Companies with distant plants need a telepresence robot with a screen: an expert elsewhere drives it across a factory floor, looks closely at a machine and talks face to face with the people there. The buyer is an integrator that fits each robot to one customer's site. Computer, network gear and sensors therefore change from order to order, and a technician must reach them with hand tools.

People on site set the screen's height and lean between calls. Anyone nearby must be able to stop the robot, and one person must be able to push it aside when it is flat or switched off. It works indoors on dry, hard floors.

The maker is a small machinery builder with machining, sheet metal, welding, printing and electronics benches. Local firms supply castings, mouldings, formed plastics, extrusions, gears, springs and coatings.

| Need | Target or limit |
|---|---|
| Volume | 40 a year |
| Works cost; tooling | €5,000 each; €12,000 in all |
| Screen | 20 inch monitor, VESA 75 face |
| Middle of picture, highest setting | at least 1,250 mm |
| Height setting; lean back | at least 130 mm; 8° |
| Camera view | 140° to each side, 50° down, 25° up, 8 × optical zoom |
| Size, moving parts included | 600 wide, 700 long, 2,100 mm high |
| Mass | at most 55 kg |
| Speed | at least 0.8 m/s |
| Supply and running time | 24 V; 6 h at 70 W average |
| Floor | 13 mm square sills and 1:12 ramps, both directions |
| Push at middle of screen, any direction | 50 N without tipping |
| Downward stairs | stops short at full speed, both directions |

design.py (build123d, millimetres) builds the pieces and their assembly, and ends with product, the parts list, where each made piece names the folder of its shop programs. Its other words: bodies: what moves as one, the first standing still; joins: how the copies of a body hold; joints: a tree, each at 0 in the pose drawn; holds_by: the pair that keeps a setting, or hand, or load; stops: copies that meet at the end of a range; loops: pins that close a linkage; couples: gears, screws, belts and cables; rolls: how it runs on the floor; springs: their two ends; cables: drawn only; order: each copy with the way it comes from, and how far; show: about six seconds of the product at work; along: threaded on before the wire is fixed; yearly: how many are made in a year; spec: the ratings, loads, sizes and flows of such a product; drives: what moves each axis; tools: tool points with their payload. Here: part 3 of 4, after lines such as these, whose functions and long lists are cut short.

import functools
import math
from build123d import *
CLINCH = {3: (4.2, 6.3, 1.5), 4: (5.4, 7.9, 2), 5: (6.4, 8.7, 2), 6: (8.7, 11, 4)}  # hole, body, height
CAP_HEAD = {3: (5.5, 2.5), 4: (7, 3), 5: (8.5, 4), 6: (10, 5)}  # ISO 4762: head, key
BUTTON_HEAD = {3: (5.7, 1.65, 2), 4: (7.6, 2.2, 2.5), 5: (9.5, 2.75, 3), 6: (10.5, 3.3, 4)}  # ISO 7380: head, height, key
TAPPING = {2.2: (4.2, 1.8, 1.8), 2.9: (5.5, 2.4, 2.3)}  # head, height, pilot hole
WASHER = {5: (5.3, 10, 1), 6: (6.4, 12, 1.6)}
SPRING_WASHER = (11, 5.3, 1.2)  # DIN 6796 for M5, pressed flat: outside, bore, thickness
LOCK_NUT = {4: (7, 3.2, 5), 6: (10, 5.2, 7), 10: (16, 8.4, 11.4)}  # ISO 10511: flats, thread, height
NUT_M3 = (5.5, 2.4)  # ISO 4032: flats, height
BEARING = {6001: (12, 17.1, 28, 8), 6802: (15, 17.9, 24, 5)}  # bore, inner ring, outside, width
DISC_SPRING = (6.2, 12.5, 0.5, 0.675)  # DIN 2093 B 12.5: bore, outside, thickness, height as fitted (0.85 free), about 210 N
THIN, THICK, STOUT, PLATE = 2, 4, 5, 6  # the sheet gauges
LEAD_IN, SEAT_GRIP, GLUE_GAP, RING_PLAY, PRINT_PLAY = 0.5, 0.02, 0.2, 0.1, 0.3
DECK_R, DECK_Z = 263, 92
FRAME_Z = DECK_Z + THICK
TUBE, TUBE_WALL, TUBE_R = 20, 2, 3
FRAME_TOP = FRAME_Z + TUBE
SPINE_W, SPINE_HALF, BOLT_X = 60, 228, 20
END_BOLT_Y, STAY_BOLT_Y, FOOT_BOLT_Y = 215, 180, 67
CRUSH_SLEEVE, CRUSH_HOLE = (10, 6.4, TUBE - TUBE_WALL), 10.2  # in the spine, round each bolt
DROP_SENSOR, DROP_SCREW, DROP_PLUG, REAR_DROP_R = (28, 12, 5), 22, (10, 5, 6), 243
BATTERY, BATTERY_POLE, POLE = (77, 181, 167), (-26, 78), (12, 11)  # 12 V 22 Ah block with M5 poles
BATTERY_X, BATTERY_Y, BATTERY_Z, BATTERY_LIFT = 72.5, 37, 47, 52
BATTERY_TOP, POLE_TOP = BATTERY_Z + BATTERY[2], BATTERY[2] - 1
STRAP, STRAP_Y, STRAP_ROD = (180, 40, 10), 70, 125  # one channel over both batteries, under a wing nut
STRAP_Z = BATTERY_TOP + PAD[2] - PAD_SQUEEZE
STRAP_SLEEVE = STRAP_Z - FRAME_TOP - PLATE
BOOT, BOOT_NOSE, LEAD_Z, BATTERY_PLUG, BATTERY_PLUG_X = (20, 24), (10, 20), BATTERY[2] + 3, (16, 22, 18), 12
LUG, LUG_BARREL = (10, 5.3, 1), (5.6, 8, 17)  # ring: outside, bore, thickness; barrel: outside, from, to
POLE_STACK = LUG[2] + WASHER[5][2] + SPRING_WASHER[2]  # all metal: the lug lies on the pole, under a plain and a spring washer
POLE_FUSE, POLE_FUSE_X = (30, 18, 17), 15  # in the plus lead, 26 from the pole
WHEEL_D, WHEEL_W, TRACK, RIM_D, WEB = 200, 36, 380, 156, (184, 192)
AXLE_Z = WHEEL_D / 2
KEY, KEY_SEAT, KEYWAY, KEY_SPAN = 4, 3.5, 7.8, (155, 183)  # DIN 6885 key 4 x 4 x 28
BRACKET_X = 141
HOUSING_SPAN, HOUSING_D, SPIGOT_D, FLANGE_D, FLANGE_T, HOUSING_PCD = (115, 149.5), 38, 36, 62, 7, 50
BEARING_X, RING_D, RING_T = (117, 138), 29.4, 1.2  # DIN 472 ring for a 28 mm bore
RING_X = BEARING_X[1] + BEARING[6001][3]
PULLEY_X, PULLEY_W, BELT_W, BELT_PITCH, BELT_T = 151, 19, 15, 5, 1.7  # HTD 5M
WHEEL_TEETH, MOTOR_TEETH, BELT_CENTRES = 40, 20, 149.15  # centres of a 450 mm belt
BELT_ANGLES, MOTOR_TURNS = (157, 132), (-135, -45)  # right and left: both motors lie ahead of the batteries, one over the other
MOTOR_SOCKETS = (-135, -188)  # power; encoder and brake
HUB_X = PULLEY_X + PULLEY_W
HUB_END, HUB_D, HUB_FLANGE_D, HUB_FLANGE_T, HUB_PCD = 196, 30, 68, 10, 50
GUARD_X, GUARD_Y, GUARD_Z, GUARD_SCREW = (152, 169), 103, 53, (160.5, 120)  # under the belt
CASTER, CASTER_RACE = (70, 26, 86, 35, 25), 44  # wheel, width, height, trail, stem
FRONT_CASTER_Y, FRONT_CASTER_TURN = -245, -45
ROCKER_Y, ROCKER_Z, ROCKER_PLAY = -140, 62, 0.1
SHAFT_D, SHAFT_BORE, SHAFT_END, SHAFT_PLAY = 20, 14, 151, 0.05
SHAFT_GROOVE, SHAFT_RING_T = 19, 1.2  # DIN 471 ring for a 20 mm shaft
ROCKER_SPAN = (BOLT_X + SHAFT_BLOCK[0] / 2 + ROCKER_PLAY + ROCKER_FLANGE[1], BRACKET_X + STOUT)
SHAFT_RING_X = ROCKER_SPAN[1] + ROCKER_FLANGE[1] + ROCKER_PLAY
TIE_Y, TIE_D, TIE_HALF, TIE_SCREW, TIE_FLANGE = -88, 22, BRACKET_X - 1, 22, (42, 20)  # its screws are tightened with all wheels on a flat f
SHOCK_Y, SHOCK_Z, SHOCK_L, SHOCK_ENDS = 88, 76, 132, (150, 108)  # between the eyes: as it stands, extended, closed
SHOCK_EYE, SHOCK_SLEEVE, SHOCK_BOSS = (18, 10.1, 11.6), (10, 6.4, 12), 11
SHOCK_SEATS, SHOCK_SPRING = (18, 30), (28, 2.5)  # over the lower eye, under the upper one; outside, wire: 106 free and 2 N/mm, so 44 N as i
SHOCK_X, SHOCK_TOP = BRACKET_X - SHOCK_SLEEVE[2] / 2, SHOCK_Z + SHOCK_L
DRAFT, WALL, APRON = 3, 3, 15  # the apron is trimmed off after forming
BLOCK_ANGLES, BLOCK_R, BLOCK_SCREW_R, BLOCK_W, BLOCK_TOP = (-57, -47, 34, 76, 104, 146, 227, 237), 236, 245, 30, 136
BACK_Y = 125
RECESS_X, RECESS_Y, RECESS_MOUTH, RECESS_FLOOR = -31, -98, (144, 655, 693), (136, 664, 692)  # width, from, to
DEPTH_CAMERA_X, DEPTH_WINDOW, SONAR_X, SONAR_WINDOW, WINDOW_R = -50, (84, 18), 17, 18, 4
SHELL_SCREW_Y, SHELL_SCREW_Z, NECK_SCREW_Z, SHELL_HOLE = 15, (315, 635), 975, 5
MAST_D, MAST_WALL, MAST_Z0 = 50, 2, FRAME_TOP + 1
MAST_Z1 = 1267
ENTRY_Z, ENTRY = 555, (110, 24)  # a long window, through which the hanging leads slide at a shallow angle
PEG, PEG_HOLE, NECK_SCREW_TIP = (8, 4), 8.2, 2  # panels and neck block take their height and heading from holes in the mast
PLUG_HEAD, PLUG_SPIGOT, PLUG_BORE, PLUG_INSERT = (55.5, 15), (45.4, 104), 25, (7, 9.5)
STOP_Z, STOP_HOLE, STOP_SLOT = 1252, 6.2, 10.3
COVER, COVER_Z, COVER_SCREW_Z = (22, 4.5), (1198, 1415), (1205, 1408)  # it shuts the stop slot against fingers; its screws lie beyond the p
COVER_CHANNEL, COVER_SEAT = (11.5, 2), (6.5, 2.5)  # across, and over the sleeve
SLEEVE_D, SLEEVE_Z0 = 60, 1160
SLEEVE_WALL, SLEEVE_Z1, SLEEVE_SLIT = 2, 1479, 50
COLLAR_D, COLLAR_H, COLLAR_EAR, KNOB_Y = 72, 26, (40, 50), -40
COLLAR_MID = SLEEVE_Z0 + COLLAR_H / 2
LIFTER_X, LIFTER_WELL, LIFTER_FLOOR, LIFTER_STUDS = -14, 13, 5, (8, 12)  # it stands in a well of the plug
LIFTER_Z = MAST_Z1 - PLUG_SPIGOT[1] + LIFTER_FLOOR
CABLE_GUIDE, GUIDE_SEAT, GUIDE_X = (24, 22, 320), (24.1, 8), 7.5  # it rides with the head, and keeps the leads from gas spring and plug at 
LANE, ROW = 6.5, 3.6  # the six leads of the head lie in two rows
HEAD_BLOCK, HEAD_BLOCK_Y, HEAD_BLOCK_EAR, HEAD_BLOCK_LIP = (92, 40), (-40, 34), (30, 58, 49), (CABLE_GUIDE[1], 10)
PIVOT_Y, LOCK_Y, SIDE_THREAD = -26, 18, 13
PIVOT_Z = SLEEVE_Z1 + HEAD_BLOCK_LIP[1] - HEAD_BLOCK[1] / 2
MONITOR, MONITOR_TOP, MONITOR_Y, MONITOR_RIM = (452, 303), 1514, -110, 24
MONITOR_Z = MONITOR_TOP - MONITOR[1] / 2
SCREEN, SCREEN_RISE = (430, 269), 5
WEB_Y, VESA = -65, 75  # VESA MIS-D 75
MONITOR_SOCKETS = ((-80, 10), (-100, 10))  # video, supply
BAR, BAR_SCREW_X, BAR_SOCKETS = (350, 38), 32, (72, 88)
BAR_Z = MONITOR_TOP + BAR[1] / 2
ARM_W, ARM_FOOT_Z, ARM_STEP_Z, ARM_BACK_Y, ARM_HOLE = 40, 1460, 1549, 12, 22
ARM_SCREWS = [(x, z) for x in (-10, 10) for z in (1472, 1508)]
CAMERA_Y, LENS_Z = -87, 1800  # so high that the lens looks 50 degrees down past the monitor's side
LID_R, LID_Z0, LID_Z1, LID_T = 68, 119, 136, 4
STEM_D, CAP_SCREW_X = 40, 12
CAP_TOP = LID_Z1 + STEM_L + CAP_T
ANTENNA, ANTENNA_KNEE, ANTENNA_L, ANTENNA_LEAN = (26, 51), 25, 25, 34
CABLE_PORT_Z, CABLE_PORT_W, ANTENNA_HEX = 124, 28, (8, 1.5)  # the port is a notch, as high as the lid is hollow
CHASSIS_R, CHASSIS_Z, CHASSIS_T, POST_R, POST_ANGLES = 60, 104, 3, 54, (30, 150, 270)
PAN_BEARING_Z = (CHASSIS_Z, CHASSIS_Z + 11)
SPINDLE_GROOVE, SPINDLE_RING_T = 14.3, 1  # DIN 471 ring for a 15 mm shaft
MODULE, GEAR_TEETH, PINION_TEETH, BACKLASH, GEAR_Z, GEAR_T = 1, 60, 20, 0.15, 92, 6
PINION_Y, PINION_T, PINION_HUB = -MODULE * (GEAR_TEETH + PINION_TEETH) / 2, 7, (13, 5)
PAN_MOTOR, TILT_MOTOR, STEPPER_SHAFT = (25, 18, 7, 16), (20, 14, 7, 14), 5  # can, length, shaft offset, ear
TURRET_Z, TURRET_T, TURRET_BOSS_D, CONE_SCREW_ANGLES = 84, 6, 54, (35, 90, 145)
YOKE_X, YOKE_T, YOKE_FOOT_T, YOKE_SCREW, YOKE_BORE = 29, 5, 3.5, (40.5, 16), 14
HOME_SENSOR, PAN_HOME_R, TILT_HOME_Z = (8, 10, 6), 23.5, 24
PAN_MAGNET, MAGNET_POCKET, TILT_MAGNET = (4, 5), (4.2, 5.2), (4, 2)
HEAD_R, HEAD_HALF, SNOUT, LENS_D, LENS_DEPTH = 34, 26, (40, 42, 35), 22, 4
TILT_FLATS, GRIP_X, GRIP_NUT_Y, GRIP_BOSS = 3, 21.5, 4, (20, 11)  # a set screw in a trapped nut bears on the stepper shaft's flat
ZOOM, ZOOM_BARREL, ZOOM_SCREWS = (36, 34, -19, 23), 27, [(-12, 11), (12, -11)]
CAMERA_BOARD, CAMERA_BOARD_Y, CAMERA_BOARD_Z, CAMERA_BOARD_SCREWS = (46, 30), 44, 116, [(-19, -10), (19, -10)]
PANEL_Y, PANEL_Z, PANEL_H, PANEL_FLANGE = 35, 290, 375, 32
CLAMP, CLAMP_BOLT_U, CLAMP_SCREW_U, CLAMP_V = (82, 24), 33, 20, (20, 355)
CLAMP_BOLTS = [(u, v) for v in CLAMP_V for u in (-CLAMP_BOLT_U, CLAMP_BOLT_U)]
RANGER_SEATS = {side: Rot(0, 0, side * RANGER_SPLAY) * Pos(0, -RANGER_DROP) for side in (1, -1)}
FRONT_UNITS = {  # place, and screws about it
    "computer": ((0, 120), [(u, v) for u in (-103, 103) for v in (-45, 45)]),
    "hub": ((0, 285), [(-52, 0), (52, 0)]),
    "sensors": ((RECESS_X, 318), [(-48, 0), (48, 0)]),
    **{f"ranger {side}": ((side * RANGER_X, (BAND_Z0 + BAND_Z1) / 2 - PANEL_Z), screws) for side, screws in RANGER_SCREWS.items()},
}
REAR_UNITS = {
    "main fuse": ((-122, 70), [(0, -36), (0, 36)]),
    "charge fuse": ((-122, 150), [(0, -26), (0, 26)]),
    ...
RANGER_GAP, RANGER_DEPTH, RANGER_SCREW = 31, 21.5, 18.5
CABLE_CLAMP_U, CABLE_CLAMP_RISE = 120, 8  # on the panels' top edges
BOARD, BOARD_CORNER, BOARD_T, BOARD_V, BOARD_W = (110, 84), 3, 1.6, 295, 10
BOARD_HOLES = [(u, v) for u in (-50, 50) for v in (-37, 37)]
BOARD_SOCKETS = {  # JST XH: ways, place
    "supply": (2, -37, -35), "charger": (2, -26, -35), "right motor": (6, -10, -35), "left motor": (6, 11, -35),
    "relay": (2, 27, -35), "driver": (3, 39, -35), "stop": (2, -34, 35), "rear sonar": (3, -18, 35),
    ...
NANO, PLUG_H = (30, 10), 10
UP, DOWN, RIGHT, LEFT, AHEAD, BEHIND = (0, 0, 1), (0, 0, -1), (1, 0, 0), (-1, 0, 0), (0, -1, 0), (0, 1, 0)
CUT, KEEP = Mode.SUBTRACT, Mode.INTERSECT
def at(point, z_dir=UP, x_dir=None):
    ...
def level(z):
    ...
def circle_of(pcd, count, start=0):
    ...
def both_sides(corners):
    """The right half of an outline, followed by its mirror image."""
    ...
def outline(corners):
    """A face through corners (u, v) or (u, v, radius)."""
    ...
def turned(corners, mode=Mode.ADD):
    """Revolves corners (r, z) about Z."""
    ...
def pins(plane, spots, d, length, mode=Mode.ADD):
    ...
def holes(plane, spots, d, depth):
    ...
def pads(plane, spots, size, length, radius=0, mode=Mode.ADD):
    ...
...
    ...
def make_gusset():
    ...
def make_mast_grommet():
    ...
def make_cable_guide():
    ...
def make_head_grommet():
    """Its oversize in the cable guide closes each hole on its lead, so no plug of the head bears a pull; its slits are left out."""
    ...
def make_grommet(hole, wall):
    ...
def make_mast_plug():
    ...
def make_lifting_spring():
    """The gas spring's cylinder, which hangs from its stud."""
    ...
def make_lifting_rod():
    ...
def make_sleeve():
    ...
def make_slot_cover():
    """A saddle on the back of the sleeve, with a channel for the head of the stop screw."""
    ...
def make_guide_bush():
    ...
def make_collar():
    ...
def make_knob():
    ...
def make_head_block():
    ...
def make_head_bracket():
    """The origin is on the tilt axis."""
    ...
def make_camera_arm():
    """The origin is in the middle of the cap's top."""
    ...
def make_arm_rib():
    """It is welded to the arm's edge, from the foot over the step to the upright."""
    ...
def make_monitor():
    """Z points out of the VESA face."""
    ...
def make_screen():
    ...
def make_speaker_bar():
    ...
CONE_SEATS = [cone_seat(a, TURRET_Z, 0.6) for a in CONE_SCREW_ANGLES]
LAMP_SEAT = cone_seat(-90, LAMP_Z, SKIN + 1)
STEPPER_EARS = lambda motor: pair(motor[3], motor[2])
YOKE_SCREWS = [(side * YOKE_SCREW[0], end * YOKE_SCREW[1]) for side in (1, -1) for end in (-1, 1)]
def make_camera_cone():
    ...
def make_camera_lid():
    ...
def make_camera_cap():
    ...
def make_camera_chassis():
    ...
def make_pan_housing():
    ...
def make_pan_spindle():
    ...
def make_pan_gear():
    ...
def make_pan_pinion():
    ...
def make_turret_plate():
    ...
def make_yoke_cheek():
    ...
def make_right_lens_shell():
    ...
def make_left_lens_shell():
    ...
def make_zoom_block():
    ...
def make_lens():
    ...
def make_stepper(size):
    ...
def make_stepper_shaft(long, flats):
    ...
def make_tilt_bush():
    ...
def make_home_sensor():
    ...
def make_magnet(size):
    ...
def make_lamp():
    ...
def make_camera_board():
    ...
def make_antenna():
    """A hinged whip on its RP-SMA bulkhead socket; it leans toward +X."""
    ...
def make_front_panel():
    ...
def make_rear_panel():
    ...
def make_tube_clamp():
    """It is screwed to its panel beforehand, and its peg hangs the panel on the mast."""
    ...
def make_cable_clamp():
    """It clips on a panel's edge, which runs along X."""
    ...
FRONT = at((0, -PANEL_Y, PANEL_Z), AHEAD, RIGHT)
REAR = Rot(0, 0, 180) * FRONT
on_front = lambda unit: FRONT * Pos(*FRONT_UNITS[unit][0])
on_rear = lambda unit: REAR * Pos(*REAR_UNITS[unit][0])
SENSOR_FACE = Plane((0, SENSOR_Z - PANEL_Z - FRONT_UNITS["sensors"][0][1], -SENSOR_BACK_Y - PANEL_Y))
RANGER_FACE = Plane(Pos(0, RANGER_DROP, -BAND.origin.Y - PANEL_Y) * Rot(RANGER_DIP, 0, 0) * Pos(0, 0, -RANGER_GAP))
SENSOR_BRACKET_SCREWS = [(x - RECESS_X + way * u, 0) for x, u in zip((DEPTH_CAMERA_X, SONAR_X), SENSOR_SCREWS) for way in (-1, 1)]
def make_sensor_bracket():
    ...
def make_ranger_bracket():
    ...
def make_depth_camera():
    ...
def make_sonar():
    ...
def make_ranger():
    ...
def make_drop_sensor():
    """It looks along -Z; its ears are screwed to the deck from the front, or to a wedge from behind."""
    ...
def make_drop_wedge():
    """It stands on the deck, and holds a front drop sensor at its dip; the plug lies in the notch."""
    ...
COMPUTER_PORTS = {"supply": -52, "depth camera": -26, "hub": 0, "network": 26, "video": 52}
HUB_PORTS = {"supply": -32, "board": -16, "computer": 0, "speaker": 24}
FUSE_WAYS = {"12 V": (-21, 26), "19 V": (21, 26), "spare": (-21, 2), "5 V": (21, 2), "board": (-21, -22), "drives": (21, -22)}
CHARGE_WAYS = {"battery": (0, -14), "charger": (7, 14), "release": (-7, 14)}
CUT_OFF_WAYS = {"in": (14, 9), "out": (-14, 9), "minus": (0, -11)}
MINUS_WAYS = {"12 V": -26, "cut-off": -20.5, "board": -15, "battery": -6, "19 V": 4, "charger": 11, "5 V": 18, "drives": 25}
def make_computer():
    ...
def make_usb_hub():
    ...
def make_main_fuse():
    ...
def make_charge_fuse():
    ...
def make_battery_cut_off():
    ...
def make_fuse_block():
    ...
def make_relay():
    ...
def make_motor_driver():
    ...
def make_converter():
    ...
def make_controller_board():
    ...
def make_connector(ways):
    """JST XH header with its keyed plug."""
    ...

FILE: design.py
def make_microcontroller():
    with BuildPart() as nano:
        pads(Plane.XY, [(0, -7.62), (0, 7.62)], (38, 2.5), 8.5)
        pads(level(8.5), ORIGIN, (43, 18), BOARD_T)
        pads(level(8.5 + BOARD_T), [(19, 0)], (9, 8), 4)
        pads(level(8.5 + BOARD_T), ORIGIN, (7, 7), 1)
    return nano.part


def make_battery():
    with BuildPart() as battery:
        pads(Plane.XY, ORIGIN, BATTERY[:2], BATTERY[2], 4)
        fillet(battery.edges().group_by(Axis.Z)[0], 3)
        pads(level(BATTERY[2]), POLES, (26, 26), -POLE[1] - 1, mode=CUT)
        pads(level(POLE_TOP), POLES, (POLE[0], POLE[0]), -POLE[1], 1)
        holes(level(POLE_TOP), POLES, 5, 10)
    return battery.part


def make_pole_lug():
    """A crimped ring lug; its barrel points toward -Y."""
    (d, bore, thick), (barrel, near, far), rise = LUG, LUG_BARREL, LEAD_Z - POLE_TOP
    tongue = [(0, 0), (-near - 1, 0), (-near - 1, rise), (-near, rise), (1.5 - near, thick), (0, thick)]
    with BuildPart() as lug:
        pins(Plane.XY, ORIGIN, d, thick)
        extrude(Plane.YZ * outline(tongue), d / 4, both=True)
        pins(Plane.XZ.offset(near), [(0, rise)], barrel, far - near)
        holes(level(thick), ORIGIN, bore, thick)
    return lug.part


def make_pole_fuse():
    """The holder is stuck on the battery; the blade fuse pulls out upward, under its cap."""
    length, width, high = POLE_FUSE
    with BuildPart() as holder:
        pads(Plane.XY, ORIGIN, (length, width), high / 2, 2)
        pads(level(high / 2), ORIGIN, (length - 6, width - 8), high / 2, 2)
    return holder.part


def make_pole_boot():
    """It grips the pole, and covers screw, washers and lug; the lug's barrel lies in its nose, toward -Y."""
    (side, high), (nose, reach), barrel, rise = BOOT, BOOT_NOSE, LUG_BARREL[0], LEAD_Z - POLE_TOP
    with BuildPart() as boot:
        pads(level(-POLE[1]), ORIGIN, (side, side), high, 4)
        pads(Plane.XZ, [(0, rise + 1.2)], (nose, barrel + 2.4), reach, 1)
        pads(level(-POLE[1]), ORIGIN, (POLE[0] - 0.3, POLE[0] - 0.3), high - 3, 1, CUT)
        pads(level(-POLE[1]), [(0, -reach / 2)], (barrel + 0.4, reach), POLE[1] + rise + barrel / 2 + 0.2, mode=CUT)
    return boot.part


def make_battery_plug():
    """Both halves: the socket is stuck on the battery, and the plug pulls off upward."""
    width, length, high = BATTERY_PLUG
    with BuildPart() as connector:
        pads(Plane.XY, ORIGIN, (width, length), high / 2, 1)
        pads(level(high / 2), ORIGIN, (width - 4, length - 2), high / 2, 3)
    return connector.part


DEVICE_DEPTH = 26


def panel_device(face):
    """A 22 mm barrel behind the outline of its face."""
    with BuildPart() as device:
        turned([(0, -DEVICE_DEPTH), (9.5, -DEVICE_DEPTH), (9.5, -13), (11, -12), (11, 0), *face])
    return device.part


def make_stop_button():
    return panel_device([(15, 0), (15, 6, 1), (8, 6), (8, 13), (20, 13, 1), (20, 24, 8), (0, 24)])


def make_main_switch():
    with BuildPart() as switch:
        add(panel_device([(15, 0), (15, 7, 2), (0, 7)]))
        pads(level(7), ORIGIN, (7, 26), 12, 3)
    return switch.part


def make_release_button():
    return panel_device([(14, 0), (14, 6, 1), (10, 6), (10, 4), (0, 4)])


def make_charge_socket():
    """Three female contacts, sunk in the insulator."""
    with BuildPart() as socket:
        add(panel_device([(14, 0), (14, 4, 1), (9.5, 4), (9.5, -8), (8, -8), (8, 3), (0, 3)]))
        holes(level(3), circle_of(9, 3, 90), 2.6, 12)
    return socket.part


def make_rear_sonar():
    return panel_device([(13.5, 0), (13.5, 3, 2), (8, 3), (8, 2), (0, 2)])


# ======== Standard parts
def shank(m, length):
    return [(0, -length), (0.38 * m, -length), (m / 2, 0.12 * m - length), (m / 2, 0)]


@functools.cache
def make_cap_screw(m, length):
    head, key = CAP_HEAD[m]
    with BuildPart() as screw:
        turned([*shank(m, length), (head / 2, 0), (head / 2, 0.9 * m), (0.45 * head, m), (0, m)])
        hexagon(level(m), key, -0.55 * m, CUT)
    return screw.part


@functools.cache
def make_button_screw(m, length):
    head, high, key = BUTTON_HEAD[m]
    with BuildPart() as screw:
        turned([*shank(m, length), (head / 2, 0), (head / 2, 0.15 * high), (0.4 * head, 0.62 * high), (0.23 * head, high), (0, high)])
        hexagon(level(high), key, -0.6 * high, CUT)
    return screw.part


@functools.cache
def make_set_screw(m, length):
    with BuildPart() as screw:
        turned([*shank(m, length), (0, 0)])
        hexagon(Plane.XY, m / 2, -m / 2, CUT)
    return screw.part


@functools.cache
def make_tapping_screw(d, length):
    head, high, _ = TAPPING[d]
    with BuildPart() as screw:
        turned([(0, -length), (0.1 * d, -length), (d / 2, 0.8 * d - length), (d / 2, 0), (head / 2, 0), (head / 2, high, 0.5 * high), (0, high)])
        for size in ((0.55 * head, 0.12 * head), (0.12 * head, 0.55 * head)):
            pads(level(high), ORIGIN, size, -high / 2, mode=CUT)
    return screw.part


@functools.cache
def make_clinch_nut(m):
    hole, body, high = CLINCH[m]
    with BuildPart() as nut:
        turned([(m / 2, -0.9), (hole / 2, -0.9), (hole / 2, 0), (body / 2, 0), (body / 2, high), (m / 2, high)])
    return nut.part


def make_lock_nut(m):
    flats, threaded, high = LOCK_NUT[m]
    with BuildPart() as nut:
        hexagon(Plane.XY, flats, threaded)
        turned([(0, threaded), (0.47 * flats, threaded), (0.4 * flats, high), (0, high)])
        holes(level(high), ORIGIN, m, high)
    return nut.part


def make_wing_nut():
    """DIN 315 M6."""
    with BuildPart() as nut:
        turned([(0, 0), (6, 0), (4.8, 7.8), (0, 7.8)])
        extrude(Plane.XZ * outline(both_sides([(5, 2.8), (11.5, 7.2), (15, 13.8), (10.2, 15.6), (4, 7.8)])), 1.2, both=True)
        holes(level(7.8), ORIGIN, 6, 7.8)
    return nut.part


def make_rod(m, length):
    with BuildPart() as rod:
        turned([*shank(m, length), (0, 0)])
    return rod.part


def make_disc_spring():
    bore, d, thick, high = DISC_SPRING
    with BuildPart() as disc:
        turned([(bore / 2, 0), (d / 2, high - thick), (d / 2, high), (bore / 2, thick)])
    return disc.part


def make_insert(m, length):
    with BuildPart() as insert:
        turned([(m / 2, 0), (m / 2, -length), (m / 2 + 0.5, -length), (m / 2 + 0.5, 0)])
    return insert.part


def make_nut(m, flats, high):
    with BuildPart() as nut:
        hexagon(Plane.XY, flats, high)
        holes(level(high), ORIGIN, m, high)
    return nut.part

def make_washer(m):
    bore, d, thick = WASHER[m]
    return ring(d, bore, thick)


def make_inner_ring(number):
    bore, inner, _, width = BEARING[number]
    return ring(inner, bore, width)


def make_outer_ring(number):
    _, inner, outer, width = BEARING[number]
    return ring(outer, inner + 0.6, width)


def make_retaining_ring(d, bore, thick):
    with BuildPart() as clip:
        add(ring(d, bore, thick))
        pads(Plane.XY, [(d / 2, 0)], (d, d / 5), thick, mode=CUT)
    return clip.part


# ======== Places
FLIP = Rot(180, 0, 0)
SIDES = [Location(), Rot(0, 0, 180)]
AXLES = [side * at((0, 0, AXLE_Z), RIGHT, BEHIND) for side in SIDES]
BELTS = [AXLES[0] * Rot(0, 0, BELT_ANGLES[0]), AXLES[1] * Rot(0, 0, 180 - BELT_ANGLES[1])]
MOTORS = [belt * Pos(BELT_CENTRES, 0) * Rot(0, 0, turn) for belt, turn in zip(BELTS, MOTOR_TURNS)]
ROCKERS = [at((0, ROCKER_Y, ROCKER_Z), way) for way in (RIGHT, LEFT)]
TIES = [axle * Pos(side * TIE_Y, ROCKER_Z - AXLE_Z) for axle, side in zip(AXLES, (1, -1))]
SHOCKS = [Pos(side * SHOCK_X, SHOCK_Y) for side in (1, -1)]
SHOCK_PINS = [at((side * BRACKET_X, SHOCK_Y, z), (side, 0, 0)) for side in (1, -1) for z in (SHOCK_Z, SHOCK_TOP)]
REAR_CASTERS = [Pos(*spot) * Rot(0, 0, 180) for spot in CASTER_STEMS[1:]]
FRONT_SWIVEL = Pos(0, FRONT_CASTER_Y, 0) * Rot(0, 0, FRONT_CASTER_TURN)
caster_axle = lambda place: place * at((0, -CASTER[3], CASTER[0] / 2), RIGHT)
BATTERIES = [Pos(0, BATTERY_Y) * side * Pos(BATTERY_X, 0, BATTERY_Z) for side in SIDES]
MINUS_POLES, PLUS_POLES = ([battery * Pos(*spot, POLE_TOP) * Rot(0, 0, turn) for battery in BATTERIES] for spot, turn in zip(POLES, (180, 90)))
ALL_POLES = [pole for both in zip(MINUS_POLES, PLUS_POLES) for pole in both]
VESA_FACE, BAR_FACE = (at((0, WEB_Y, z), BEHIND, LEFT) for z in (MONITOR_Z, BAR_Z))
CAMERA = Pos(0, CAMERA_Y, LENS_Z)
PAN_STEPPER = CAMERA * at((0, PINION_Y, CHASSIS_Z + CHASSIS_T), DOWN, LEFT)
TILT_STEPPER = CAMERA * at((YOKE_X + YOKE_T, 0, 0), LEFT, AHEAD)
PINION = CAMERA * Pos(0, PINION_Y, GEAR_Z - 0.5) * Rot(0, 0, 180 / PINION_TEETH)
BOARD_TOP = REAR * Pos(0, BOARD_V, BOARD_W + BOARD_T)
SENSORS = on_front("sensors") * SENSOR_FACE.location
RANGER_FEET = [panel(f"ranger {side}") * seat for panel in (on_front, on_rear) for side, seat in RANGER_SEATS.items()]  # front right and left, rear left and right
RANGERS = [foot * RANGER_FACE.location for foot in RANGER_FEET]
DROP_WEDGES = [Pos(0, 0, FRAME_Z) * foot for foot in DROP_FEET]
DROP_SEATS = [DROP_WEDGES[0] * DROP_AIM, Pos(0, 0, FRAME_Z) * REAR_DROP, DROP_WEDGES[1] * DROP_AIM]  # right, rear, left
BEHIND_WEDGE, UNDER_DECK = Pos(0, 0, DROP_SENSOR[2] + THICK), Pos(0, 0, -THICK) * FLIP
DROP_HEADS = [seat * head for seat, head in zip(DROP_SEATS, (BEHIND_WEDGE, UNDER_DECK, BEHIND_WEDGE))]
BODY_SEATS = [seat for end in (-1, 1) for seat in side_seats(end, SHELL_SCREW_Z)]
NECK_SEATS = [seat for end in (-1, 1) for seat in side_seats(end, [NECK_SCREW_Z])]
NECK_GRUB = at((0, -MAST_D / 2 - 10, NECK_SCREW_Z), AHEAD)
TILT_SEATS = [at((side * HEAD_BLOCK[0] / 2, y, PIVOT_Z), (side, 0, 0)) for side in (1, -1) for y in (PIVOT_Y, LOCK_Y)]
UNIT_SEATS = [FRONT * Pos(*spot) for spot in unit_screws(FRONT_UNITS)] + [REAR * Pos(*spot) for spot in unit_screws(REAR_UNITS)]
LONG_BOLTS = [(*spot, FRAME_TOP + over) for spots, over in ((TAIL_BOLTS[:2], 0), (four(BOLT_X, STAY_BOLT_Y), THICK), (FOOT_BOLTS, PLATE)) for spot in spots]
SHORT_BOLTS = [(*spot, FRAME_TOP) for spot in NOSE_BOLTS[:2] + TRAY_BOLTS[2:]]
DISC_SEAT = 2 * WASHER[6][2] + THIN
sockets = lambda ways: [BOARD_TOP * Pos(u, v) for n, u, v in BOARD_SOCKETS.values() if n == ways]
along = lambda z, spot=(0, 0): Pos(*spot, z)


def each(places, piece):
    return [place * piece for place in places]


if __name__ == "__main__":
    assembly = Compound(children=[
        Pos(0, 0, FRAME_Z + TUBE / 2) * make_spine(),  # Spine-1
        Pos(0, 0, DECK_Z) * make_deck(),  # Deck-1
        Pos(0, 0, DECK_Z - PLATE) * make_outrigger(),  # Outrigger-1
        Pos(0, 0, DECK_Z - PLATE) * make_tail_plate(),  # Tail plate-1
        *each([along(DECK_Z - PLATE, spot) * FLIP for spot in TAIL_NUTS], make_clinch_nut(6)),  # Tail nut
        *each([side * along(FRAME_TOP) for side in SIDES], make_drum_stay()),  # Drum stay
        *each([Pos(*spot) for spot in LONG_BOLTS], make_cap_screw(6, 40)),  # Long frame bolt
        *each([Pos(*spot) for spot in SHORT_BOLTS], make_cap_screw(6, 30)),  # Short frame bolt
        *each([along(FRAME_Z + TUBE_WALL, spot) for spot in SPINE_BOLTS], ring(*CRUSH_SLEEVE)),  # Crush sleeve
        *each([along(DECK_Z, spot) * FLIP for spot in DECK_NUTS], make_clinch_nut(6)),  # Deck nut
        *each(DROP_SEATS, make_drop_sensor()),  # Drop sensor
        *each([head * Pos(*spot) for head in DROP_HEADS for spot in pair(DROP_SCREW)], make_button_screw(3, 8)),  # Drop sensor screw
        *each(DROP_WEDGES, make_drop_wedge()),  # Drop wedge
        *each([foot * along(DECK_Z, spot) * FLIP for foot in DROP_FEET for spot in DROP_FOOT_SCREWS], make_tapping_screw(2.9, 13)),  # Drop wedge screw

        Pos(0, BATTERY_Y, BATTERY_Z) * make_battery_tray(),  # Battery tray-1
        *each([along(DECK_Z - THIN, spot) * FLIP for spot in TRAY_BOLTS], make_clinch_nut(6)),  # Tray nut
        *each(BATTERIES, make_battery()),  # Battery
        *each([battery * Pos(POLE_FUSE_X, BATTERY_POLE[1], BATTERY[2]) for battery in BATTERIES], make_pole_fuse()),  # Pole fuse
        *each(ALL_POLES, make_pole_lug()),  # Pole lug
        *each([pole * along(LUG[2]) for pole in ALL_POLES], make_washer(5)),  # Pole washer
        *each([pole * along(LUG[2] + WASHER[5][2]) for pole in ALL_POLES], ring(*SPRING_WASHER)),  # Pole spring washer
        *each([pole * along(POLE_STACK) for pole in PLUS_POLES], make_cap_screw(5, 12)),  # Plus screw
        *each([pole * along(POLE_STACK) for pole in MINUS_POLES], make_cap_screw(5, 12)),  # Minus screw
        *each(PLUS_POLES, make_pole_boot()),  # Plus boot
        *each(MINUS_POLES, make_pole_boot()),  # Minus boot
        *each([battery * Pos(BATTERY_PLUG_X, 0, BATTERY[2]) for battery in BATTERIES], make_battery_plug()),  # Battery plug
        Pos(0, STRAP_Y, STRAP_Z) * make_battery_strap(),  # Battery strap-1
        *each([along(STRAP_Z, spot) for spot in pair(BATTERY_X, STRAP_Y)], make_battery_pad()),  # Battery pad
        Pos(0, STRAP_Y, FRAME_TOP + STRAP_ROD) * make_rod(6, STRAP_ROD),  # Strap rod-1
        Pos(0, STRAP_Y, FRAME_TOP + PLATE) * ring(*CRUSH_SLEEVE[:2], STRAP_SLEEVE),  # Strap sleeve-1
        Pos(0, STRAP_Y, STRAP_Z + THIN) * make_wing_nut(),  # Strap nut-1

        *each([along(ROCKER_Z, spot) for spot in pair(BOLT_X, ROCKER_Y)], make_shaft_block()),  # Shaft block
        *each([along(FRAME_TOP, spot) for spot in SHAFT_BOLTS], make_cap_screw(6, 40)),  # Shaft block bolt
        ROCKERS[0] * make_rocker_shaft(),  # Rocker shaft-1
        *each([along(ROCKER_Z - (SHAFT_D - SHAFT_PLAY) / 2 - 10, spot) * FLIP for spot in pair(BOLT_X, ROCKER_Y)], make_set_screw(6, 10)),  # Shaft set screw
        *each([rocker * along(SHAFT_RING_X) for rocker in ROCKERS], make_retaining_ring(23.8, SHAFT_GROOVE, SHAFT_RING_T)),  # Shaft ring
        *each([rocker * along(ROCKER_SPAN[0]) for rocker in ROCKERS], make_rocker_tube()),  # Rocker tube
        *each([rocker * along(x) * turn for rocker in ROCKERS for x, turn in zip(ROCKER_SPAN, (FLIP, Location()))], make_rocker_bush()),  # Rocker bush
        AXLES[0] * along(BRACKET_X) * make_drive_bracket(),  # Drive bracket-1
        AXLES[1] * along(BRACKET_X) * make_left_drive_bracket(),  # Left drive bracket-1
        TIES[0] * along(-TIE_HALF) * make_rocker_tie(),  # Rocker tie-1
        *each([tie * along(BRACKET_X - PLATE) for tie in TIES], make_tie_flange()),  # Tie flange
        *each([tie * along(BRACKET_X + STOUT, spot) for tie in TIES for spot in pair(TIE_SCREW)], make_button_screw(6, 12)),  # Tie screw
        Pos(0, 0, FRAME_Z) * make_shock_tower(),  # Shock tower-1
        Pos(0, 0, FRAME_Z) * make_left_shock_tower(),  # Left shock tower-1
        *each([along(FRAME_Z + THICK, spot) for spot in TOWER_SCREWS], make_cap_screw(6, 20)),  # Tower bolt
        *each([shock * along(SHOCK_TOP) for shock in SHOCKS], make_shock_body()),  # Shock body
        *each([shock * along(SHOCK_Z) for shock in SHOCKS], make_shock_rod()),  # Shock rod
        *each([shock * along(SHOCK_Z + SHOCK_SEATS[0]) for shock in SHOCKS], make_shock_spring()),  # Shock spring
        *each([pin * FLIP for pin in SHOCK_PINS], ring(*SHOCK_SLEEVE)),  # Shock sleeve
        *each([pin * along(wall) for pin, wall in zip(SHOCK_PINS, 2 * (STOUT, THICK))], make_button_screw(6, 30)),  # Shock screw
        *each([pin * FLIP * along(SHOCK_SLEEVE[2]) for pin in SHOCK_PINS], make_washer(6)),  # Shock washer
        *each([pin * FLIP * along(SHOCK_SLEEVE[2] + WASHER[6][2]) for pin in SHOCK_PINS], make_lock_nut(6)),  # Shock nut
        *each([axle * along(BRACKET_X) for axle in AXLES], make_bearing_housing()),  # Bearing housing
        *each([axle * along(BRACKET_X - FLANGE_T, spot) * FLIP for axle in AXLES for spot in HOUSING_SCREWS], make_cap_screw(5, 12)),  # Housing screw
        *each([axle * along(x) for axle in AXLES for x in BEARING_X], make_outer_ring(6001)),  # Axle bearing outer ring
        *each([axle * along(x) for axle in AXLES for x in BEARING_X], make_inner_ring(6001)),  # Axle bearing inner ring
        *each([axle * along(RING_X) for axle in AXLES], make_retaining_ring(RING_D, 24.5, RING_T)),  # Housing ring
        *each([axle * along(BEARING_X[0]) for axle in AXLES], make_axle()),  # Axle
        *each([axle * along(BEARING_X[0] + BEARING[6001][3]) for axle in AXLES], make_inner_spacer()),  # Inner spacer
        *each([axle * along(RING_X) for axle in AXLES], make_outer_spacer()),  # Outer spacer
        *each([axle * along(sum(KEY_SPAN) / 2) for axle in AXLES], make_key()),  # Key
        *each([axle * along(PULLEY_X) for axle in AXLES], make_pulley(WHEEL_TEETH, False)),  # Wheel pulley
        *each([axle * along(HUB_X) for axle in AXLES], make_wheel_hub()),  # Wheel hub
        *each([axle * along(TRACK / 2) for axle in AXLES], make_wheel_rim()),  # Wheel rim
        *each([axle * along(TRACK / 2) for axle in AXLES], make_tyre()),  # Tyre
        *each([axle * along(WEB[1], spot) for axle in AXLES for spot in WHEEL_SCREWS], make_cap_screw(6, 18)),  # Wheel bolt
        *each([motor * along(BRACKET_X) for motor in MOTORS], make_gearmotor()),  # Gearmotor
        *each([motor * along(BRACKET_X) for motor in MOTORS], make_gearmotor_shaft()),  # Gearmotor shaft
        *each([motor * along(BRACKET_X + STOUT, spot) for motor in MOTORS for spot in MOTOR_SCREWS], make_washer(5)),  # Motor washer
        *each([motor * along(BRACKET_X + STOUT + WASHER[5][2], spot) for motor in MOTORS for spot in MOTOR_SCREWS], make_button_screw(5, 12)),  # Motor screw
        *each([motor * along(PULLEY_X) for motor in MOTORS], make_pulley(MOTOR_TEETH, True)),  # Motor pulley
        *each([belt * along(PULLEY_X + PULLEY_W / 2) for belt in BELTS], make_belt()),  # Belt
        *each([axle * along(HUB_END) for axle in AXLES] + [motor * along(HUB_X) for motor in MOTORS], ring(20, 5.3, 1.5)),  # End washer
        *each([axle * along(HUB_END + 1.5) for axle in AXLES] + [motor * along(HUB_X + 1.5) for motor in MOTORS], make_button_screw(5, 12)),  # End screw
        *each([side * along(GUARD_Z) for side in SIDES], make_belt_guard()),  # Belt guard
        *each([along(FRAME_Z, spot) for spot in four(*GUARD_SCREW)], make_clinch_nut(4)),  # Guard nut
        *each([along(DECK_Z - THIN, spot) * FLIP for spot in four(*GUARD_SCREW)], make_button_screw(4, 8)),  # Guard screw

        FRONT_SWIVEL * make_caster_stem(),  # Front caster stem-1
        FRONT_SWIVEL * make_caster_fork(),  # Front caster fork-1
        caster_axle(FRONT_SWIVEL) * make_caster_wheel(),  # Front caster wheel-1
        *each(REAR_CASTERS, make_caster_stem()),  # Rear caster stem
        *each(REAR_CASTERS, make_caster_fork()),  # Rear caster fork
        *each([caster_axle(caster) for caster in REAR_CASTERS], make_caster_wheel()),  # Rear caster wheel
        *each([along(FRAME_Z, spot) for spot in CASTER_STEMS], make_lock_nut(10)),  # Caster nut

        *each(SIDES, make_drum_half()),  # Drum half
        *each(SIDES, make_rim()),  # Rim
        *each([Rot(0, 0, angle) for angle in BLOCK_ANGLES], make_drum_block()),  # Drum block
        *each([along(FRAME_Z, spot) * FLIP for spot in BLOCK_SCREWS], make_insert(5, 8)),  # Drum insert
        *each([along(DECK_Z, spot) * FLIP for spot in BLOCK_SCREWS], make_button_screw(5, 12)),  # Drum screw
        Location() * make_front_shell(),  # Front shell-1
        Location() * make_back_shell(),  # Back shell-1
        *each([face * along(GLUE_GAP) for face in (BAND.location, BACK_BAND)], make_band_window()),  # Band window
        Location() * make_neck_block(),  # Neck block-1
        *each([seat.offset(-WALL).location for seat in NECK_SEATS] + [NECK_GRUB], make_insert(4, 6)),  # Neck insert
        NECK_GRUB * make_set_screw(4, 10 + NECK_SCREW_TIP),  # Neck set screw-1
        *each([seat.location for seat in BODY_SEATS + NECK_SEATS], make_button_screw(4, 8)),  # Shell screw
        DEVICE_SEATS[0] * make_main_switch(),  # Main switch-1
        DEVICE_SEATS[1] * make_charge_socket(),  # Charge socket-1
        DEVICE_SEATS[2] * make_rear_sonar(),  # Rear sonar-1
        DEVICE_SEATS[3] * make_stop_button(),  # Stop button-1
        DEVICE_SEATS[4] * make_release_button(),  # Release button-1
        *each([seat * along(-WALL) * FLIP for seat in DEVICE_SEATS], make_nut(22, 27, 5)),  # Panel nut

        Pos(0, 0, FRAME_TOP) * make_mast_foot(),  # Mast foot-1
        Pos(0, 0, MAST_Z0) * make_mast(),  # Mast-1
        *each([side * at((-THICK / 2, MAST_D / 2, FRAME_TOP + PLATE), RIGHT, BEHIND) for side in SIDES], make_gusset()),  # Gusset
        Pos(0, 0, ENTRY_Z) * make_mast_grommet(),  # Mast grommet-1
        Pos(0, 0, MAST_Z1) * make_mast_plug(),  # Mast plug-1
        at((0, PLUG_SPIGOT[0] / 2 - LEAD_IN, STOP_Z), BEHIND) * make_insert(6, 8),  # Plug insert-1
        Pos(LIFTER_X, 0, SLEEVE_Z1) * make_lifting_spring(),  # Lifting spring-1
        Pos(LIFTER_X, 0, LIFTER_Z) * make_lifting_rod(),  # Lifting rod-1
        Pos(LIFTER_X, 0, LIFTER_Z - LIFTER_FLOOR) * FLIP * make_lock_nut(4),  # Lifting nut-1
        at((0, MAST_D / 2, STOP_Z), BEHIND) * make_cap_screw(6, 10),  # Height stop-1
        Pos(0, 0, SLEEVE_Z0) * make_sleeve(),  # Sleeve-1
        Location() * make_slot_cover(),  # Slot cover-1
        *each([at((0, SLEEVE_D / 2 + COVER_SEAT[1], z), BEHIND) for z in COVER_SCREW_Z], make_tapping_screw(2.9, 6.5)),  # Cover screw
        Pos(0, 0, SLEEVE_Z0) * make_guide_bush(),  # Guide bush-1
        Pos(0, 0, SLEEVE_Z0) * make_collar(),  # Collar-1
        at((0, COLLAR_D / 2, COLLAR_MID), BEHIND) * make_button_screw(4, 10),  # Collar screw-1
        at((-COLLAR_EAR[0] / 2, KNOB_Y, COLLAR_MID), LEFT) * make_knob(),  # Knob-1

        Pos(0, 0, PIVOT_Z) * make_head_block(),  # Head block-1
        Pos(GUIDE_X, 0, SLEEVE_Z1 + GUIDE_SEAT[1] - CABLE_GUIDE[2]) * make_cable_guide(),  # Cable guide-1
        Pos(GUIDE_X, 0, SLEEVE_Z1 + HEAD_BLOCK_LIP[1]) * make_head_grommet(),  # Head grommet-1
        at((-HEAD_BLOCK_EAR[0] / 2, HEAD_BLOCK_EAR[2], PIVOT_Z), LEFT) * make_cap_screw(6, 30),  # Block screw-1
        at((0, HEAD_BLOCK_Y[0], PIVOT_Z), AHEAD) * make_button_screw(4, 12),  # Block locating screw-1
        *each(TILT_SEATS, make_washer(6)),  # Friction washer
        *each([seat * along(WASHER[6][2] + THIN) for seat in TILT_SEATS], make_washer(6)),  # Tilt washer
        *each([seat * place for seat in TILT_SEATS for place in (along(DISC_SEAT), along(DISC_SEAT + 2 * DISC_SPRING[3]) * FLIP)], make_disc_spring()),  # Disc spring
        *each([seat * along(DISC_SEAT + 2 * DISC_SPRING[3]) for seat in TILT_SEATS], make_cap_screw(6, 18)),  # Tilt screw
        Pos(0, PIVOT_Y, PIVOT_Z) * make_head_bracket(),  # Head bracket-1
        VESA_FACE * make_monitor(),  # Monitor-1
        VESA_FACE * Pos(0, SCREEN_RISE, MONITOR_Y - WEB_Y + 2) * make_screen(),  # Screen-1
        BAR_FACE * make_speaker_bar(),  # Speaker bar-1
        *each([VESA_FACE * along(THIN, spot) for spot in VESA_SCREWS] + [BAR_FACE * along(THIN, spot) for spot in pair(BAR_SCREW_X)], make_button_screw(4, 10)),  # Monitor screw
        CAMERA * along(CAP_TOP) * make_camera_arm(),  # Camera arm-1
        *each([Pos(x, ARM_BACK_Y, ARM_STEP_Z) for x in (-ARM_W / 2 - THIN, ARM_W / 2)], make_arm_rib()),  # Arm rib
        *each([at((x, WEB_Y, z), AHEAD) for x, z in ARM_SCREWS], make_clinch_nut(5)),  # Arm nut
        *each([at((x, WEB_Y + THIN + STOUT, z), BEHIND) for x, z in ARM_SCREWS], make_cap_screw(5, 10)),  # Arm screw
        at((0, ARM_BACK_Y, LENS_Z + CABLE_PORT_Z), BEHIND) * make_grommet(ARM_HOLE, STOUT),  # Arm grommet-1

        CAMERA * along(LID_Z1) * make_camera_cap(),  # Camera cap-1
        *each([CAMERA * along(CAP_TOP + STOUT, spot) for spot in pair(CAP_SCREW_X)], make_button_screw(4, 45)),  # Cap screw
        *each([CAMERA * along(LID_Z1, spot) for spot in pair(CAP_SCREW_X)], make_insert(4, 8)),  # Lid insert
        CAMERA * make_camera_lid(),  # Camera lid-1
        *each([CAMERA * along(LID_Z1, spot) for spot in POSTS], make_tapping_screw(2.9, 13)),  # Lid screw
        *each([CAMERA * along(LID_Z1, spot) * side for spot, side in zip(pair(*ANTENNA)[::-1], SIDES)], make_antenna()),  # Antenna
        *each([CAMERA * along(LID_Z1 - LID_T, spot) * FLIP for spot in pair(*ANTENNA)[::-1]], make_nut(6, 8, 2)),  # Antenna nut
        CAMERA * make_camera_chassis(),  # Camera chassis-1
        CAMERA * Pos(0, CAMERA_BOARD_Y, CAMERA_BOARD_Z) * make_camera_board(),  # Camera board-1
        *each([CAMERA * Pos(x, y + CAMERA_BOARD_Y, CAMERA_BOARD_Z + BOARD_T) for x, y in CAMERA_BOARD_SCREWS], make_tapping_screw(2.2, 6.5)),  # Camera board screw
        CAMERA * make_pan_housing(),  # Pan housing-1
        *each([CAMERA * along(z) for z in PAN_BEARING_Z], make_outer_ring(6802)),  # Pan bearing outer ring
        *each([CAMERA * along(z) for z in PAN_BEARING_Z], make_inner_ring(6802)),  # Pan bearing inner ring
        CAMERA * make_pan_spindle(),  # Pan spindle-1
        CAMERA * along(PAN_BEARING_Z[1] + BEARING[6802][3]) * make_retaining_ring(17.8, SPINDLE_GROOVE, SPINDLE_RING_T),  # Spindle ring-1
        PAN_STEPPER * make_stepper(PAN_MOTOR),  # Pan stepper-1
        PINION * at((0, 0, CHASSIS_Z + CHASSIS_T - GEAR_Z + 0.5), DOWN, RIGHT) * make_stepper_shaft(14, 4),  # Pan stepper shaft-1
        PINION * make_pan_pinion(),  # Pan pinion-1
        PINION * at((6, 0, PINION_T + PINION_HUB[1] / 2), RIGHT) * make_set_screw(3, 4),  # Pinion set screw-1
        CAMERA * along(GEAR_Z) * make_pan_gear(),  # Pan gear-1
        CAMERA * make_turret_plate(),  # Turret plate-1
        *each([CAMERA * along(TURRET_Z, spot) * FLIP for spot in SPINDLE_SCREWS], make_cap_screw(3, 18)),  # Spindle screw
        *each([CAMERA * side for side in SIDES], make_yoke_cheek()),  # Yoke cheek
        *each([CAMERA * along(TURRET_Z - YOKE_FOOT_T, spot) * FLIP for spot in YOKE_SCREWS], make_tapping_screw(2.9, 9.5)),  # Yoke screw
        *each([CAMERA * side * at((YOKE_X, 0, 0), RIGHT) for side in SIDES], make_tilt_bush()),  # Tilt bush
        TILT_STEPPER * make_stepper(TILT_MOTOR),  # Tilt stepper-1
        TILT_STEPPER * make_stepper_shaft(15, TILT_FLATS),  # Tilt stepper shaft-1
        CAMERA * at((GRIP_X, GRIP_NUT_Y, 0), BEHIND, UP) * make_nut(3, *NUT_M3),  # Grip nut-1
        CAMERA * at((GRIP_X, TILT_FLATS / 2 + 8, 0), BEHIND) * make_set_screw(3, 8),  # Grip screw-1
        *each([motor * along(-0.8, spot) * FLIP for motor, size in ((PAN_STEPPER, PAN_MOTOR), (TILT_STEPPER, TILT_MOTOR)) for spot in STEPPER_EARS(size)], make_tapping_screw(2.2, 6.5)),  # Stepper screw
        *each([CAMERA * Pos(-PAN_HOME_R, 0, CHASSIS_Z + CHASSIS_T - HOME_SENSOR[2]), CAMERA * at((-YOKE_X, 0, TILT_HOME_Z), LEFT, UP)], make_home_sensor()),  # Home sensor
        CAMERA * Pos(-PAN_HOME_R, 0, GEAR_Z) * make_magnet(PAN_MAGNET),  # Pan magnet-1
        CAMERA * at((-HEAD_HALF, 0, TILT_HOME_Z), RIGHT) * make_magnet(TILT_MAGNET),  # Tilt magnet-1
        CAMERA * make_right_lens_shell(),  # Right lens shell-1
        CAMERA * make_left_lens_shell(),  # Left lens shell-1
        CAMERA * make_zoom_block(),  # Zoom block-1
        CAMERA * at((0, LENS_DEPTH - SNOUT[2], 0), AHEAD) * make_lens(),  # Lens-1

        *each([CAMERA * at((side * (HEAD_HALF - 2), y, z), (side, 0, 0)) for side in (1, -1) for y, z in ZOOM_SCREWS], make_button_screw(3, 10)),  # Zoom screw
        CAMERA * make_camera_cone(),  # Camera cone-1
        *each([CAMERA * seat.location for seat in CONE_SEATS], make_tapping_screw(2.9, 9.5)),  # Cone screw
        CAMERA * LAMP_SEAT.offset(-1).location * make_lamp(),  # Lamp-1

        FRONT * make_front_panel(),  # Front panel-1
        REAR * make_rear_panel(),  # Rear panel-1
        *each([face * Pos(0, v, -PANEL_Y) for face in (FRONT, REAR) for v in CLAMP_V], make_tube_clamp()),  # Tube clamp
        *each([face * Pos(*spot) for face in (FRONT, REAR) for spot in CLAMP_SCREWS], make_tapping_screw(2.9, 9.5)),  # Clamp screw
        *each([REAR * Pos(*spot) for spot in CLAMP_BOLTS], make_cap_screw(6, 75)),  # Clamp bolt
        *each([FRONT * Pos(*spot) for spot in CLAMP_BOLTS], make_clinch_nut(6)),  # Clamp nut
        *each([seat.offset(-WALL - THIN).location * FLIP for seat in BODY_SEATS], make_clinch_nut(4)),  # Shell nut
        *each([seat * along(-THIN) * FLIP for seat in UNIT_SEATS], make_clinch_nut(4)),  # Unit nut
        *each([seat * along(THIN) for seat in UNIT_SEATS], make_button_screw(4, 6)),  # Unit screw
        *each([face * Pos(u, PANEL_H) for face in (FRONT, REAR) for u, _ in pair(CABLE_CLAMP_U)], make_cable_clamp()),  # Cable clamp
        on_front("computer") * make_computer(),  # Computer-1
        on_front("hub") * make_usb_hub(),  # USB hub-1
        on_front("sensors") * make_sensor_bracket(),  # Sensor bracket-1
        *each(RANGER_FEET, make_ranger_bracket()),  # Ranger bracket
        SENSORS * Pos(DEPTH_CAMERA_X - RECESS_X, 0) * make_depth_camera(),  # Depth camera-1
        SENSORS * Pos(SONAR_X - RECESS_X, 0) * make_sonar(),  # Front sonar-1
        *each(RANGERS, make_ranger()),  # Infrared ranger
        *each([SENSORS * along(-THIN, spot) * FLIP for spot in SENSOR_BRACKET_SCREWS]
              + [face * along(-THIN, spot) * FLIP for face in RANGERS for spot in pair(RANGER_SCREW)], make_button_screw(3, 6)),  # Sensor screw
        on_rear("main fuse") * make_main_fuse(),  # Main fuse-1
        on_rear("charge fuse") * make_charge_fuse(),  # Charge fuse-1
        on_rear("cut-off") * make_battery_cut_off(),  # Battery cut-off-1
        on_rear("fuse block") * make_fuse_block(),  # Fuse block-1
        on_rear("relay") * make_relay(),  # Motor relay-1
        on_rear("driver") * make_motor_driver(),  # Motor driver-1
        on_rear("19 V") * make_converter(),  # Converter 19 V-1
        on_rear("12 V") * make_converter(),  # Converter 12 V-1
        on_rear("5 V") * make_converter(),  # Converter 5 V-1
        *each([REAR * Pos(u, v + BOARD_V, -THIN) for u, v in BOARD_HOLES], ring(CLINCH[3][0], 3, BOARD_W + THIN)),  # Standoff
        BOARD_TOP * along(-BOARD_T) * make_controller_board(),  # Controller board-1
        *each([BOARD_TOP * Pos(*spot) for spot in BOARD_HOLES], make_button_screw(3, 6)),  # Board screw
        BOARD_TOP * Pos(*NANO) * make_microcontroller(),  # Microcontroller-1
        *each(sockets(2), make_connector(2)),  # Connector 2 way
        *each(sockets(3), make_connector(3)),  # Connector 3 way
        *each(sockets(6), make_connector(6)),  # Connector 6 way
    ])


# ======== Wiring
def point(place, *local):
    return (place * Pos(*local)).position


def cable(d, colour, *corners):
    """Straight runs between corners, with bends of more than three diameters. A body's name among the corners holds for those that follow."""
    body, run = "frame", []
    for corner in corners:
        if isinstance(corner, str):
            body = corner
        else:
            run.append((body, Vector(corner)))
    ways = [(b - a).normalized() for (_, a), (_, b) in zip(run, run[1:])]
    through = [(*run[0], ways[0])]
    for (body, corner), before, after in zip(run[1:], ways, ways[1:]):
        reach = 3.2 * d * math.tan(math.radians(before.get_angle(after)) / 2)
        through += [(body, corner - before * reach, before), (body, corner + after * reach, after)] if reach > 0.2 else [(body, corner, after)]
    through.append((*run[-1], ways[-1]))
    return {"d": d, "finish": f"{colour} plastic", "through": [[b, [round(v, 2) for v in p], [round(v, 3) for v in way]] for b, p, way in through]}


def out(terminal, y):
    """From a terminal straight out to the layer y."""
    return [terminal, (terminal.X, y, terminal.Z)]


def jumper(d, colour, a, b, y):
    return cable(d, colour, *out(a, y), *out(b, y)[::-1])


def service_loop(d, colour, terminal, k, y, low, u=0, x=None):
    """A lead to a device of the back shell. It hangs down to low, so that the shell can be drawn off and the lead unplugged."""
    return cable(d, colour, *out(terminal, y), (terminal.X if x is None else x, y, low), *rise(device_lead(k, y, u), low)[::-1])


def over_panels(x, y_from, y_to):
    return [(x, y_from, CROSSING_Z), (x, y_to, CROSSING_Z)]


def up_the_mast(lane, row, y_from, top):
    """One of six leads side by side: over the panel's edge, round a hanging loop, in by the mast's window, and up the cable guide."""
    s, y, down, up, low = LANE * lane, ROW * row, 125, 56, 420
    return [*over_panels(down + 6 * lane, y_from, y), (down + 6 * lane, y, low - s), (up - s, y, low - s), (up - s, y, ENTRY_Z - 85), (GUIDE_X - s, y, ENTRY_Z + 55),
            "sleeve", (GUIDE_X - s, y, SLEEVE_Z1 - 10), "head", (GUIDE_X - s, y, top)]


def from_motor(k, n):
    """Out of a motor's socket, which swings with the rocker."""
    return ["rocker", *[point(MOTORS[k], 0, r, BRACKET_X + MOTOR_SOCKETS[n]) for r in (38, 54)], "frame"]


def past_the_mast(side, z):
    """From the motors to the rear, between mast and battery, so that the batteries lift out beside it."""
    return [(side * 29.5, y, z) for y in (-45, 45)]


def over_the_deck(k, side):
    """From a front drop sensor round the back of its wedge, up the drum stay, to which it is tied, and to the rear between the motors' leads."""
    run = [(42, -176, 114), (33, -202, 122), (33, -202, 250), (28, -150, 256), (28, -100, 263)]
    return [drop_sensor(k), drop_sensor(k, 20), *[(side * x, y, z) for x, y, z in run], *past_the_mast(side, 273)]


def down_the_spindle(x, z):
    return ["head", *in_camera((x, HEADER_Y, 128), (x, 0, 128)), "turret", *in_camera((x, 0, TURRET_Z), (x, 0, z))]


CROSSING_Z, HEADER_Y = PANEL_Z + PANEL_H + CABLE_CLAMP_RISE, CAMERA_BOARD_Y - 14.5
in_camera = lambda *corners: [point(CAMERA, *c) for c in corners]
lug = lambda pole: point(pole, 0, -LUG_BARREL[2], LEAD_Z - POLE_TOP)
on_battery = lambda k, *spots: [point(BATTERIES[k], *spot, LEAD_Z) for spot in spots]
battery_plug = lambda k, end: point(BATTERIES[k], BATTERY_PLUG_X, 5 * end, BATTERY[2] + BATTERY_PLUG[2])
drop_sensor = lambda k, behind=0: point(DROP_SEATS[k], 0, 0, DROP_SENSOR[2] + DROP_PLUG[2] + behind)
rise = lambda terminal, z: [terminal, (terminal.X, terminal.Y, z)]
terminal = lambda unit, u, v, w=22: point(on_rear(unit), u, v, w)
fuse = lambda way: terminal("fuse block", *FUSE_WAYS[way])
minus = lambda way: terminal("fuse block", MINUS_WAYS[way], -46)
plug = lambda name, u=0: point(BOARD_TOP * Pos(*BOARD_SOCKETS[name][1:]), u, 0, PLUG_H)
charge = lambda way: terminal("charge fuse", *CHARGE_WAYS[way])
cut_off = lambda way: terminal("cut-off", *CUT_OFF_WAYS[way])
device_lead = lambda k, y, u: point(DEVICE_SEATS[k], u, -math.sqrt(9.5**2 - u**2), y - BACK_Y)
stop_lead = lambda u: point(DEVICE_SEATS[3], -u, 0, 6 - DEVICE_DEPTH)
release_lead = lambda u, v: point(DEVICE_SEATS[4], u, v, 6 - DEVICE_DEPTH)
computer = lambda port: point(on_front("computer"), COMPUTER_PORTS[port], 74, 22)
hub = lambda port: point(on_front("hub"), HUB_PORTS[port], -26, 11)
ranger_lead = lambda k: [point(RANGERS[k], 0, 26, 5), point(RANGERS[k], 0, 12.5, 5)]
monitor_socket = lambda k: Vector(MONITOR_SOCKETS[k][0], WEB_Y + 10, MONITOR_Z + MONITOR_SOCKETS[k][1])
bar_socket = lambda k: Vector(BAR_SOCKETS[k], WEB_Y + 8, BAR_Z)
camera_socket = lambda x: point(CAMERA, x, CAMERA_BOARD_Y + CAMERA_BOARD[1] / 2, CABLE_PORT_Z)

# Rails
#   24 V, 30 A: two batteries in series, each with ring lugs, a 40 A in-line fuse beside its plus pole and a keyed plug > main fuse > main switch > cut-off > fuse block;
#     its minus bar takes every return, goes to the batteries and is bonded to the mast (all 4 mm2). The cut-off opens after 30 s under 22.5 V, and closes again over 25.5
#   24 V drives, 15 A fuse: > motor relay > two-channel driver, which reports each current and holds it to 6.5 A > the gearmotors (3.2 A rated, each with a thermal switch; 2 x 1.5 mm2)
#   24 V board, 2 A fuse: the controller board makes its own 5 V, 1 A, for encoders, sonars, infrared rangers and drop sensors
#   19 V, 5 A, behind a 5 A fuse: converter > computer (1.3 A) and monitor (1 A), by two-core leads
#   12 V, 5 A, behind a 3 A fuse: converter > camera board (1 A) and speaker bar (1 A), by two-core leads
#   5 V, 3 A, behind a 2 A fuse: converter > USB hub, by a two-core lead
#   Charger, 10 A fuse: female socket > charge fuse > the batteries' side of the main switch, so it charges when off; its third contact tells the board, which then drops the relay
#   Brake release, 2 A fuse beside the charger's: > release button > board. Held down, it lifts both brakes when the robot is off, stopped or cut off
# Loads and inputs
#   Stop button: in series with the board's 24 V feed to the relay coil and both brakes, so it cuts the drives and sets the brakes
#   Relay coil (0.08 A) and brakes (0.25 A each): MOSFET outputs of the board; each brake shares a six-core lead with its encoder
#   Driver: serial line from the board, which ramps the speed at 1 m/s2; the board: USB from the hub; sonars, rangers and drop sensors: three-core leads to its inputs
#   Floor watch: the spots of the four rangers lead every wheel by more than the stop from full speed, ahead and astern; a spot that finds no floor stops the drives
#   Second guard: the spots of the two front drop sensors lead the front caster and the drive wheels by more than that stop too; these switch at 45 cm, the rear one at 15
#   Depth camera and hub: USB from the computer; monitor: HDMI; speaker bar: USB audio from the hub; camera: network lead
#   Pan and tilt steppers, home sensors, lamp, zoom block and antennas: the camera board, those in the turret through the hollow spindle
CABLES = [
    *[lead for k in (0, 1) for lead in (
        cable(5, "black", lug(MINUS_POLES[k]), *on_battery(k, (BATTERY_POLE[0], -5), (BATTERY_PLUG_X - BATTERY_PLUG[0] / 2, -5))),
        cable(5, "red", lug(PLUS_POLES[k]), *on_battery(k, (POLE_FUSE_X - POLE_FUSE[0] / 2, BATTERY_POLE[1]))),
        cable(5, "red", *on_battery(k, (POLE_FUSE_X, BATTERY_POLE[1] - POLE_FUSE[1] / 2), (POLE_FUSE_X, BATTERY_PLUG[1] / 2))))],
    cable(5, "black", *rise(battery_plug(0, -1), 254), *rise(battery_plug(1, 1), 254)[::-1]),
    cable(5, "red", *rise(battery_plug(0, 1), 262), (120, 82, 300), *out(terminal("main fuse", 0, -18), 82)[::-1]),
    cable(5, "black", *rise(battery_plug(1, -1), 262), (-70, 84, 316), (61, 84, 316), *out(minus("battery"), 84)[::-1]),
    cable(5, "green", *out(terminal("fuse block", 0, -50), 74), (55, 74, 300), (44, 74, 250), (20, 42, 238), (20, 42, 170), *rise(Vector(*FOOT_BOLTS[-1], FRAME_TOP + PLATE + 6), 145)[::-1]),
    service_loop(5, "red", terminal("main fuse", 0, 15), 0, 109, 290),
    jumper(4, "red", terminal("main fuse", 0, 21), charge("battery"), 72),
    service_loop(5, "red", cut_off("in"), 0, 101, 300),
    jumper(5, "red", cut_off("out"), terminal("fuse block", 0, 47), 76),
    jumper(2, "black", cut_off("minus"), minus("cut-off"), 66),
    jumper(4, "red", fuse("drives"), terminal("relay", -8, -6, 30), 80),
    jumper(4, "red", terminal("relay", 8, -6, 30), terminal("driver", -19, 32), 80),
    jumper(4, "black", terminal("driver", -9, 32), minus("drives"), 91),
    cable(6, "grey", *from_motor(0, 0), (12, -148, 250), (22, -100, 257), *past_the_mast(1, 266), (20, 80, 268), (-20, 94, 296), (-86, 94, 296), *out(terminal("driver", -14, -32), 94)[::-1]),
    cable(6, "grey", *from_motor(1, 0), (-14, -80, 288), *past_the_mast(-1, 280), (-40, 72, 284), (-114, 78, 284), *out(terminal("driver", 14, -32), 78)[::-1]),
    cable(5, "grey", *from_motor(0, 1), (-47, -148, 252), (-36, -100, 257), *past_the_mast(-1, 266), (-28, 104, 266), (-28, 106, 315), (10, 106, 350), *out(plug("right motor"), 106)[::-1]),
    cable(5, "grey", *from_motor(1, 1), (40, -80, 286), *past_the_mast(1, 280), (29, 95, 290), (-11, 97, 340), *out(plug("left motor"), 97)[::-1]),
    cable(2.5, "blue", *over_the_deck(0, 1), (33, 100, 276), (31, 115, 310), (31, 115, 580), *out(plug("right drop"), 115)[::-1]),
